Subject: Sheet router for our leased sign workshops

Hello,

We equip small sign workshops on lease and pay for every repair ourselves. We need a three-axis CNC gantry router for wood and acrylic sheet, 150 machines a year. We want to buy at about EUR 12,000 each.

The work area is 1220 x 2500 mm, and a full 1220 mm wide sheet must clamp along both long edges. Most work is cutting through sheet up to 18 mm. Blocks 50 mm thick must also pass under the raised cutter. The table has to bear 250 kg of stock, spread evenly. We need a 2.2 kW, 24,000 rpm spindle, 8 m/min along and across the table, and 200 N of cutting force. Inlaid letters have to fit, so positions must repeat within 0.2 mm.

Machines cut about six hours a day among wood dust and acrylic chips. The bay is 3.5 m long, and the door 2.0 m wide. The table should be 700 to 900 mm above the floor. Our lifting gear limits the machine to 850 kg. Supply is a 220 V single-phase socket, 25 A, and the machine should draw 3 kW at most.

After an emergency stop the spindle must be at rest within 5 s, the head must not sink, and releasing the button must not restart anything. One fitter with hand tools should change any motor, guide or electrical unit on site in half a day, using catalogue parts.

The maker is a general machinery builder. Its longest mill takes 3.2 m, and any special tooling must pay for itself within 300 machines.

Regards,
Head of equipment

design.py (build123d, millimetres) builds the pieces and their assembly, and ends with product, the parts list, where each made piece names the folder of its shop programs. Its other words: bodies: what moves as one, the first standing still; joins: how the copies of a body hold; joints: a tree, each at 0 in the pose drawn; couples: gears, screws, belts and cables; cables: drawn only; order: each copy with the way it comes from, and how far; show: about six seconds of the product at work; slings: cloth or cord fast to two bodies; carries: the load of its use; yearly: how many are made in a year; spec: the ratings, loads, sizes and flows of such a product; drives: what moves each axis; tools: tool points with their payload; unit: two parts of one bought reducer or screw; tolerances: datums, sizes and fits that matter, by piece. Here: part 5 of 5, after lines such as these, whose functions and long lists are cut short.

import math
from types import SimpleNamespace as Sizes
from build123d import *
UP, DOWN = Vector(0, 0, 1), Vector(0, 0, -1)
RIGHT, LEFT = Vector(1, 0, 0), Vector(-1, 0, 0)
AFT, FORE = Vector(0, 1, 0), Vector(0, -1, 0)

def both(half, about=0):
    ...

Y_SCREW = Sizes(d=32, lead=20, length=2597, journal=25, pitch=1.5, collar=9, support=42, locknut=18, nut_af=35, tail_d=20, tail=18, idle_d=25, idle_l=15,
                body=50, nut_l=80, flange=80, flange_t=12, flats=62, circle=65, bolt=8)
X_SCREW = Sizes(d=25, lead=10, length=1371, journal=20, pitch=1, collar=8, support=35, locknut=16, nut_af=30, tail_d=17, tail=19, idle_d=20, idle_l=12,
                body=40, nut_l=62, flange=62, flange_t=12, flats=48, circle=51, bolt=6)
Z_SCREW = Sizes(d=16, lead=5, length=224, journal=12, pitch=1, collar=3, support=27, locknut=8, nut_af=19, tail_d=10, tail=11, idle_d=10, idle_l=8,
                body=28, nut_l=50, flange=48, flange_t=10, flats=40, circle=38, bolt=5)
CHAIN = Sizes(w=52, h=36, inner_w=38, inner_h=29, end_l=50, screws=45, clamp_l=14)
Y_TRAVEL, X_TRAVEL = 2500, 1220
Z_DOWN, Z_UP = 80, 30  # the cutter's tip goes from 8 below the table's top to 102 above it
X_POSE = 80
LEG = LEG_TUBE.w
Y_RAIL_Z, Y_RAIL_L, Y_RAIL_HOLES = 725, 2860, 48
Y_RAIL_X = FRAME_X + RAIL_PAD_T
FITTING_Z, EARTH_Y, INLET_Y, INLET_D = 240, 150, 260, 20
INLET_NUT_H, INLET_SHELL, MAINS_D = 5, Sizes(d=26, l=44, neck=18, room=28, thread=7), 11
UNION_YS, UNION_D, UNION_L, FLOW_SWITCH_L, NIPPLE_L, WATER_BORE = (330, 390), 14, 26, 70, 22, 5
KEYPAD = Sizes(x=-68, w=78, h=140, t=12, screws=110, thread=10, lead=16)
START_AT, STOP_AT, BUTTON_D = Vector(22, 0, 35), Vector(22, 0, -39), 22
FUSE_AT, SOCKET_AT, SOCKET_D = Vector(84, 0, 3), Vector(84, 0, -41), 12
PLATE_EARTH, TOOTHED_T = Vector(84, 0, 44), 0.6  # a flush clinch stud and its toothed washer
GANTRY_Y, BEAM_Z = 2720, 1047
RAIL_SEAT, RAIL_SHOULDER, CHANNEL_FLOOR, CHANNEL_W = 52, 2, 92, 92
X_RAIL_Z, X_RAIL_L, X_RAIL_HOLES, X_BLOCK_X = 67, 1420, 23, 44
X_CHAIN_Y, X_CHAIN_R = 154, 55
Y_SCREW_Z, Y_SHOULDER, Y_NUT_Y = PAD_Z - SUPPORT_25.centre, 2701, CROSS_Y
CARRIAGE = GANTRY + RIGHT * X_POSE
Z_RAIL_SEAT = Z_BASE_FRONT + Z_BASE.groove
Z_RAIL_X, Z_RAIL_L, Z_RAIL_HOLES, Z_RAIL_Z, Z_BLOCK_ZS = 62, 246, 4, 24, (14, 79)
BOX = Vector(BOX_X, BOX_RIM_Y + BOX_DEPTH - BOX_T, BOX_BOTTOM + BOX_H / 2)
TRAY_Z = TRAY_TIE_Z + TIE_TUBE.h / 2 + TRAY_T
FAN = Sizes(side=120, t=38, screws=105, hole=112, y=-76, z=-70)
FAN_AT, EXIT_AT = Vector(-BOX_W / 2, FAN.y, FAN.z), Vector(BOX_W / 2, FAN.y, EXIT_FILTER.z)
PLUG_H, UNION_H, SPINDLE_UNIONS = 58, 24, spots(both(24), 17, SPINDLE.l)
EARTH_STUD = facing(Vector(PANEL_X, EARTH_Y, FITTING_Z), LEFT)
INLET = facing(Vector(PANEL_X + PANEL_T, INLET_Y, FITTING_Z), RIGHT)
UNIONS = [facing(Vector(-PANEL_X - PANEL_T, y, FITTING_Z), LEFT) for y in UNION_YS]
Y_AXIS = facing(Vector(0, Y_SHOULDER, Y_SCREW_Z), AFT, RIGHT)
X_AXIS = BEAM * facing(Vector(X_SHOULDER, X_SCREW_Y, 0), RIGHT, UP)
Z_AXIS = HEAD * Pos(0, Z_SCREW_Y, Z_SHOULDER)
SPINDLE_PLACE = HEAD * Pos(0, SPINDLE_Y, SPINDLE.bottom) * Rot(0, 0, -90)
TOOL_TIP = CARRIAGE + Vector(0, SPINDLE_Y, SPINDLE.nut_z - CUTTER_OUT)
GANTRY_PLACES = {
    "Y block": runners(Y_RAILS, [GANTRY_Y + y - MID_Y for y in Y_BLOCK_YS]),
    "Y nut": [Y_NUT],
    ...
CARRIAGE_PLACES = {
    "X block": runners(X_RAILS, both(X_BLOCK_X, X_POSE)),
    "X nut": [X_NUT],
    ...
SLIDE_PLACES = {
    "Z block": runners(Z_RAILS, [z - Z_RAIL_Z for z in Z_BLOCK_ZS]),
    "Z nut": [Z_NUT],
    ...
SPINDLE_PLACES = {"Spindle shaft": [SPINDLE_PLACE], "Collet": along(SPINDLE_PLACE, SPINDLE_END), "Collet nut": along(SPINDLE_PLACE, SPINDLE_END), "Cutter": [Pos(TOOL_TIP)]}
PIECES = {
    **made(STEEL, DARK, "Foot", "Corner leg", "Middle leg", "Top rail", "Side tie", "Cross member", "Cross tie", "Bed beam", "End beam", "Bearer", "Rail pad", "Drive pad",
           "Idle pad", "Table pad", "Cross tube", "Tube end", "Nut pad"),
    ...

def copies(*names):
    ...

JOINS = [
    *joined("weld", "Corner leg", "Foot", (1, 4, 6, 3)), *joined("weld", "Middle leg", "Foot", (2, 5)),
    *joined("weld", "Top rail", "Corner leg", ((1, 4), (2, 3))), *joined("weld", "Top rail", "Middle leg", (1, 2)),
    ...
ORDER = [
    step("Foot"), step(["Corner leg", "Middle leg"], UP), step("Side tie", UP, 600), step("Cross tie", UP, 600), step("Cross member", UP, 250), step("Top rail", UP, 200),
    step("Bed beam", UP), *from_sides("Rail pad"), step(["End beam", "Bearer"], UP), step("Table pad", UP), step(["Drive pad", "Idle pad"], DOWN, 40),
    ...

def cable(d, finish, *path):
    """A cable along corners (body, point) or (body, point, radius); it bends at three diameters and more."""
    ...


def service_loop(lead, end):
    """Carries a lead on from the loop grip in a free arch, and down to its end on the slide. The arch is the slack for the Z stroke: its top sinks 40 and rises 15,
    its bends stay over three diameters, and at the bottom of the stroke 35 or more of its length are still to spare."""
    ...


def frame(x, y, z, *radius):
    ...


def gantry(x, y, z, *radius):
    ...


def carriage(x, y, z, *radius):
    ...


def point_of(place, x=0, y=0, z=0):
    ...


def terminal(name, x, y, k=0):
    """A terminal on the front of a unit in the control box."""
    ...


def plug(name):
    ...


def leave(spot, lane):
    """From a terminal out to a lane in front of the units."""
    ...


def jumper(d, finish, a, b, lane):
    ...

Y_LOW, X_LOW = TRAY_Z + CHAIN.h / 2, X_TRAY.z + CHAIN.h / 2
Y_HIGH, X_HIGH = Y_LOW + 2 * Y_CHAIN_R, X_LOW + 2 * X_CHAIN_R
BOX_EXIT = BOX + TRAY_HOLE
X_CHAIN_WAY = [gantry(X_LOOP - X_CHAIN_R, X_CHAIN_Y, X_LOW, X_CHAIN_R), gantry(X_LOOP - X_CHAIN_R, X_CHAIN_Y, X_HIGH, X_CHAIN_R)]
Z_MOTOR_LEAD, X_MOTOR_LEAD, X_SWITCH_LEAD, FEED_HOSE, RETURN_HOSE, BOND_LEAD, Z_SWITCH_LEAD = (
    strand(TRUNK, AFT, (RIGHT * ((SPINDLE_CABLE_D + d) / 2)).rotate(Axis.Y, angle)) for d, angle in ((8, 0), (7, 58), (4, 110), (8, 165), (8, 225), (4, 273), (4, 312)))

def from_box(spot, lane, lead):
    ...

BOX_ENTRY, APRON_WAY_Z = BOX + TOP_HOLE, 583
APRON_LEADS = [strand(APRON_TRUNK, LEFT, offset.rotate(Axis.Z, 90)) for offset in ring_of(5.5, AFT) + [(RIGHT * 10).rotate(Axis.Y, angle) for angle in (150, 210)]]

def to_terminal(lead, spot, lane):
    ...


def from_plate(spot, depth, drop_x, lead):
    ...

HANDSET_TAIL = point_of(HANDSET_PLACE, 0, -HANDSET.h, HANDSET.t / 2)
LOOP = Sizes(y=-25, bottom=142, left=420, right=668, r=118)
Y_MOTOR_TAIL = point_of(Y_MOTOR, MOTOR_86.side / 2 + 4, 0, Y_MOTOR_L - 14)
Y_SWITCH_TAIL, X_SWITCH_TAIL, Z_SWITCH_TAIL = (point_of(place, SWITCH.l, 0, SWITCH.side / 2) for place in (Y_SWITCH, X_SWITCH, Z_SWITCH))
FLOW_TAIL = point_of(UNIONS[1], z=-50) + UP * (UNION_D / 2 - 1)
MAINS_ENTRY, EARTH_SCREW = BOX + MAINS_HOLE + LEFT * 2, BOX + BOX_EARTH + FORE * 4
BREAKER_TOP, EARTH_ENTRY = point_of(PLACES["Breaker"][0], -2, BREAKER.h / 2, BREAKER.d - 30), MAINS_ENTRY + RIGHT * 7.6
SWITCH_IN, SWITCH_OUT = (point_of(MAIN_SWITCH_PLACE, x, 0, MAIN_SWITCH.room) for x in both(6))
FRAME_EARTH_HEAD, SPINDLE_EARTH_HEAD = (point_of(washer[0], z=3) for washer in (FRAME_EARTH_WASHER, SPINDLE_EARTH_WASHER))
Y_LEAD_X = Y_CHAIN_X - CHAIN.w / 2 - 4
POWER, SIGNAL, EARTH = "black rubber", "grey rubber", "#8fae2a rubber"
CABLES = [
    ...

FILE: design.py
    cable(CHAIN.h, "black plastic", gantry(-CHAIN.end_l / 2, X_CHAIN_Y, X_LOW), *X_CHAIN_WAY, carriage(-CHAIN.end_l / 2, X_CHAIN_Y, X_HIGH)),
    cable(7, POWER, *leave(terminal("Stepper driver", 0, -20), 34), frame(BOX_EXIT.X - 14, 34, BOX_EXIT.Z - 4), frame(BOX_EXIT.X - 14, 230, BOX_EXIT.Z - 4), frame(Y_LEAD_X, 330, TRAY_Z + 4),
          frame(Y_LEAD_X, 2640, TRAY_Z + 4), frame(Y_LEAD_X, 2720, TRAY_Z + 70), frame(130, 2785, 480), frame(130, 2785, Y_SCREW_Z), frame(130, Y_MOTOR_TAIL.Y, Y_SCREW_Z), ("frame", Y_MOTOR_TAIL)),
    cable(4, POWER, ("frame", Y_SWITCH_TAIL), frame(Y_SWITCH_TAIL.X, Y_SWITCH_TAIL.Y, 500), ("frame", APRON_LEADS[7][-1][1] + UP * 63), *to_terminal(APRON_LEADS[7][-1:], plug("Y home"), 110)),
    cable(4, POWER, ("frame", FLOW_TAIL), frame(FLOW_TAIL.X, FLOW_TAIL.Y, 330), frame(-480, 250, BOX_EXIT.Z + 10), frame(BOX_EXIT.X - 13, 250, BOX_EXIT.Z + 10),
          frame(BOX_EXIT.X - 13, 76, BOX_EXIT.Z + 10), *leave(plug("flow"), 76)[::-1]),
    cable(6, POWER, ("frame", HANDSET_TAIL), frame(LOOP.right, LOOP.y, LOOP.bottom, LOOP.r), frame(LOOP.left, LOOP.y, LOOP.bottom, LOOP.r), frame(LOOP.left, LOOP.y, APRON_WAY_Z),
          frame(LOOP.left, LEG / 2, APRON_WAY_Z), *to_terminal(APRON_LEADS[0], plug("handset"), 110)),
    cable(5, POWER, *from_plate(RIGHT * KEYPAD.x, 0, 400, APRON_LEADS[1]), *to_terminal(APRON_LEADS[1], terminal("Inverter", 0, 40), 24)),
    cable(5, POWER, *from_plate(START_AT, 45, 440, APRON_LEADS[2]), *to_terminal(APRON_LEADS[2], terminal("Safety relay", -6, 42), 42)),
    cable(5, POWER, *from_plate(STOP_AT, 45, 470, APRON_LEADS[3]), *to_terminal(APRON_LEADS[3], terminal("Safety relay", 6, 42), 42)),
    cable(5, POWER, *from_plate(FUSE_AT, 32, 505, APRON_LEADS[4]), *to_terminal(APRON_LEADS[4], terminal("Safety relay", 0, 32), 34)),
    cable(4, POWER, *from_plate(SOCKET_AT, 20, 532, APRON_LEADS[5]), *to_terminal(APRON_LEADS[5], plug("probe"), 80)),
    cable(4, EARTH, *from_plate(PLATE_EARTH, 11, 518, APRON_LEADS[6]), *to_terminal(APRON_LEADS[6], terminal("Terminal block", 12, 16), 60)),
    cable(MAINS_D, POWER, ("frame", point_of(INLET, z=-26)), frame(575, INLET_Y, FITTING_Z), frame(575, SWITCH_IN.Y, FITTING_Z), ("frame", SWITCH_IN)),
    cable(MAINS_D, POWER, ("frame", SWITCH_OUT), frame(570, SWITCH_OUT.Y, FITTING_Z), frame(MAINS_ENTRY.X, SWITCH_OUT.Y, MAINS_ENTRY.Z), frame(MAINS_ENTRY.X, BREAKER_TOP.Y, MAINS_ENTRY.Z),
          ("frame", BREAKER_TOP)),
    cable(4, EARTH, ("frame", point_of(EARTH_STUD, z=4)), frame(600, EARTH_Y, FITTING_Z), frame(560, 215, FITTING_Z), frame(EARTH_ENTRY.X, 215, EARTH_ENTRY.Z),
          frame(EARTH_ENTRY.X, 70, EARTH_ENTRY.Z), *leave(terminal("Terminal block", 28, 16), 70)[::-1]),
    service_loop(cable(4, EARTH, *from_box(terminal("Terminal block", 28, 4), 64, BOND_LEAD)), SPINDLE_EARTH_HEAD),
    cable(4, EARTH, ("frame", FRAME_EARTH_HEAD), frame(FRAME_EARTH_HEAD.X, APRON_LEADS[8][-1][1].Y, FRAME_EARTH_HEAD.Z), ("frame", APRON_LEADS[8][-1][1] + UP * 72),
          *to_terminal(APRON_LEADS[8][-1:], terminal("Terminal block", 20, 16), 52)),
    jumper(4, EARTH, terminal("Terminal block", 20, -16), EARTH_SCREW, 72),
    jumper(4, EARTH, terminal("Terminal block", 28, -8), terminal("Inverter", -34, -46), 36),
    jumper(MAINS_D, POWER, terminal("Breaker", 0, -28), terminal("Mains filter", 0, -22), 68),
    jumper(MAINS_D, POWER, terminal("Mains filter", 0, 22), terminal("Terminal block", -10, 12), 52),
    jumper(MAINS_D, POWER, terminal("Terminal block", -6, -12), terminal("Contactor", 4, 32), 44),
    jumper(MAINS_D, POWER, terminal("Contactor", 4, -32), terminal("Inverter", -46, -62), 18),
    jumper(MAINS_D, POWER, terminal("Terminal block", -22, -12), terminal("Branch breaker", -6, 28), 68),
    jumper(8, POWER, terminal("Branch breaker", 9, -28), terminal("Control supply", 0, -52), 46),
    jumper(8, POWER, terminal("Branch breaker", -9, -28), terminal("Axis contactor", 0, 28), 64),
    jumper(8, POWER, terminal("Axis contactor", 0, -28), terminal("Motor supply", 30, -95), 34),
    jumper(5, POWER, terminal("Braking resistor", 0, -30), terminal("Inverter", 10, -60), 30),
    *[jumper(5, "red rubber", terminal("Motor supply", 40, y), terminal("Stepper driver", 0, -50, k), lane) for k, (y, lane) in enumerate(((10, 48), (20, 54), (30, 60)))],
    jumper(4, "red rubber", terminal("Control supply", 6, 54), plug("supply"), 58),
    jumper(4, "red rubber", terminal("Control supply", 6, 40), terminal("Safety relay", -6, 18), 48),
    cable(4, "red rubber", *leave(terminal("Control supply", -6, 46), 58), frame(BOX.X + FAN_AT.X + 30, 58, BOX.Z + FAN.z), frame(BOX.X + FAN_AT.X + 30, BOX.Y + FAN.y, BOX.Z + FAN.z),
          ("frame", BOX + FAN_AT + LEFT * 4)),
    *[jumper(4, SIGNAL, plug(f"{axis} step"), terminal("Stepper driver", 0, 50 - 8 * k, k), 54 + 5 * k) for k, axis in enumerate("YXZ")],
    jumper(5, SIGNAL, plug("inverter"), terminal("Inverter", -48, -20), 28),
    jumper(4, SIGNAL, plug("brake"), terminal("Stepper driver", -14, -34, 2), 68),
    jumper(4, SIGNAL, terminal("Safety relay", 6, -42), terminal("Axis contactor", 14, -18), 48),
    jumper(4, SIGNAL, terminal("Safety relay", -6, -42), terminal("Contactor", -20, -20), 26),
    jumper(4, SIGNAL, plug("ready"), terminal("Safety relay", 6, 18), 26),
    jumper(4, SIGNAL, terminal("Safety relay", 6, 6), terminal("Stepper driver", -14, 14, 2), 20),
    *[jumper(4, SIGNAL, terminal("Stepper driver", 14, 14, k + 1), terminal("Stepper driver", -14, 14, k), 70) for k in range(2)],
]


# ================================================================ Product
def screw_body(axis):
    return copies(*(f"{axis} {name}" for name in ("screw", "fixed rings", "locknut", "idle ring", "coupling", "rotor")))


def axis_joints(name, on_body, moves, at, way, travel, screw_axis):
    return [{"name": name, "type": "slide", "on": on_body, "moves": moves, "at": list(at), "axis": list(way), "range": list(travel)},
            {"name": f"{name} screw", "type": "hinge", "on": on_body, "moves": f"{name} screw", "at": list(screw_axis.position), "axis": list(way)}]


def coolant(inlet, outlet):
    return {"of": "water", "bar": 1, "in": list(inlet), "out": list(outlet), "bore": WATER_BORE - 1}


FEED = 133  # 8 m/min

product = {
    "name": "Three-axis moving-gantry sheet router, 1220 x 2500",
    "yearly": 150,
    "pieces": PIECES,
    "bodies": {
        "frame": [],
        "gantry": copies(*GANTRY_PLACES, "X fixed support", "X motor"),
        "carriage": copies(*CARRIAGE_PLACES, "Z fixed support", "Z motor"),
        "slide": copies(*SLIDE_PLACES),
        "spindle": copies(*SPINDLE_PLACES),
        **{f"{axis} screw": screw_body(axis) for axis in "YXZ"},
    },
    "joins": JOINS,
    "tolerances": {"together": [["Right upright", "Beam seat"], ["Left upright", "Beam seat"], ["Z base", "Z motor mount"]]},
    "joints": [
        # The ranges are the software limits. The home switches trip 10 to 25 mm before the front, right and upper ends; the buffers stand 2 to 5 mm beyond all ends
        *axis_joints("Y", "frame", "gantry", Vector(Y_RAIL_X, GANTRY_Y, Y_RAIL_Z), AFT, (-Y_TRAVEL, 0), Y_AXIS),
        *axis_joints("X", "gantry", "carriage", CARRIAGE + Vector(0, RAIL_SEAT, X_RAIL_Z), RIGHT, both(X_TRAVEL / 2, -X_POSE), X_AXIS),
        *axis_joints("Z", "carriage", "slide", CARRIAGE + Vector(Z_RAIL_X, Z_RAIL_SEAT, Z_RAIL_Z), UP, (-Z_DOWN, Z_UP), Z_AXIS),
        {"name": "spindle", "type": "hinge", "on": "slide", "moves": "spindle", "at": list(SPINDLE_PLACE.position), "axis": list(DOWN)},
    ],
    "couples": [{"follows": f"{axis} screw", "drive": axis, "ratio": -360 / screw.lead, "between": [f"{axis} screw-1", f"{axis} nut-1"], "unit": True}
                for axis, screw in (("Y", Y_SCREW), ("X", X_SCREW), ("Z", Z_SCREW))],
    # Thrust at 90% efficiency: rated from the motor's torque at top speed (4, 1.5 and 0.8 N m), peak from its holding torque
    "drives": [
        {"joint": "Y", "by": ["Y motor-1", "Y rotor-1"], "rated": 1100, "peak": 2400, "speed": FEED},
        {"joint": "X", "by": ["X motor-1", "X rotor-1"], "rated": 850, "peak": 2500, "speed": FEED},
        {"joint": "Z", "by": ["Z motor-1", "Z rotor-1"], "rated": 900, "peak": 2200, "speed": 50, "brake": True},
        {"joint": "spindle", "by": ["Spindle-1", "Spindle shaft-1"], "rated": 0.88, "peak": 1.3, "speed": 24000 * 6},
    ],
    "tools": [{"on": "Cutter-1", "at": list(TOOL_TIP), "payload_kg": 0.5}],
    "slings": [["Left bellows-1", "gantry", "carriage"], ["Right bellows-1", "gantry", "carriage"]],
    "cables": CABLES,
    "order": ORDER,
    "carries": [{"on": copies("Plank"), "newtons": 2500}],
    "show": [
        {"move": {"Y": -1900, "X": -450, "Z": Z_UP, "spindle": 720}, "seconds": 1.6},
        {"move": {"Z": 10 - Z_DOWN, "spindle": 1440}, "seconds": 0.6},
        {"move": {"X": 380, "spindle": 2520}, "seconds": 0.9, "steady": True},
        {"move": {"Y": -900, "spindle": 3600}, "seconds": 0.9, "steady": True},
        {"move": {"X": -450, "spindle": 4680}, "seconds": 0.9, "steady": True},
        {"move": {"Y": -1900, "spindle": 5760}, "seconds": 0.9, "steady": True},
        {"move": {"Z": 0, "spindle": 6480}, "seconds": 0.4},
        {"move": {"Y": 0, "X": 0, "spindle": 7200}, "seconds": 1.2},
    ],
    "spec": {
        "grams": 680000,
        "volts": 220, "watts": 3000,
        "flows": [coolant(point_of(UNIONS[0], z=NIPPLE_L - 2), point_of(UNIONS[0], z=2 - UNION_L)),
                  coolant(*(point_of(SPINDLE_PLACE, *fitting) + UP * (UNION_H - 2) for fitting in SPINDLE_UNIONS)),
                  coolant(point_of(UNIONS[1], z=2 - FLOW_SWITCH_L), point_of(UNIONS[1], z=NIPPLE_L - 2))],
        "loads": [{"on": "Spindle-1", "newtons": 200, "way": [0, 1, 0], "at": list(TOOL_TIP)}],
    },
}
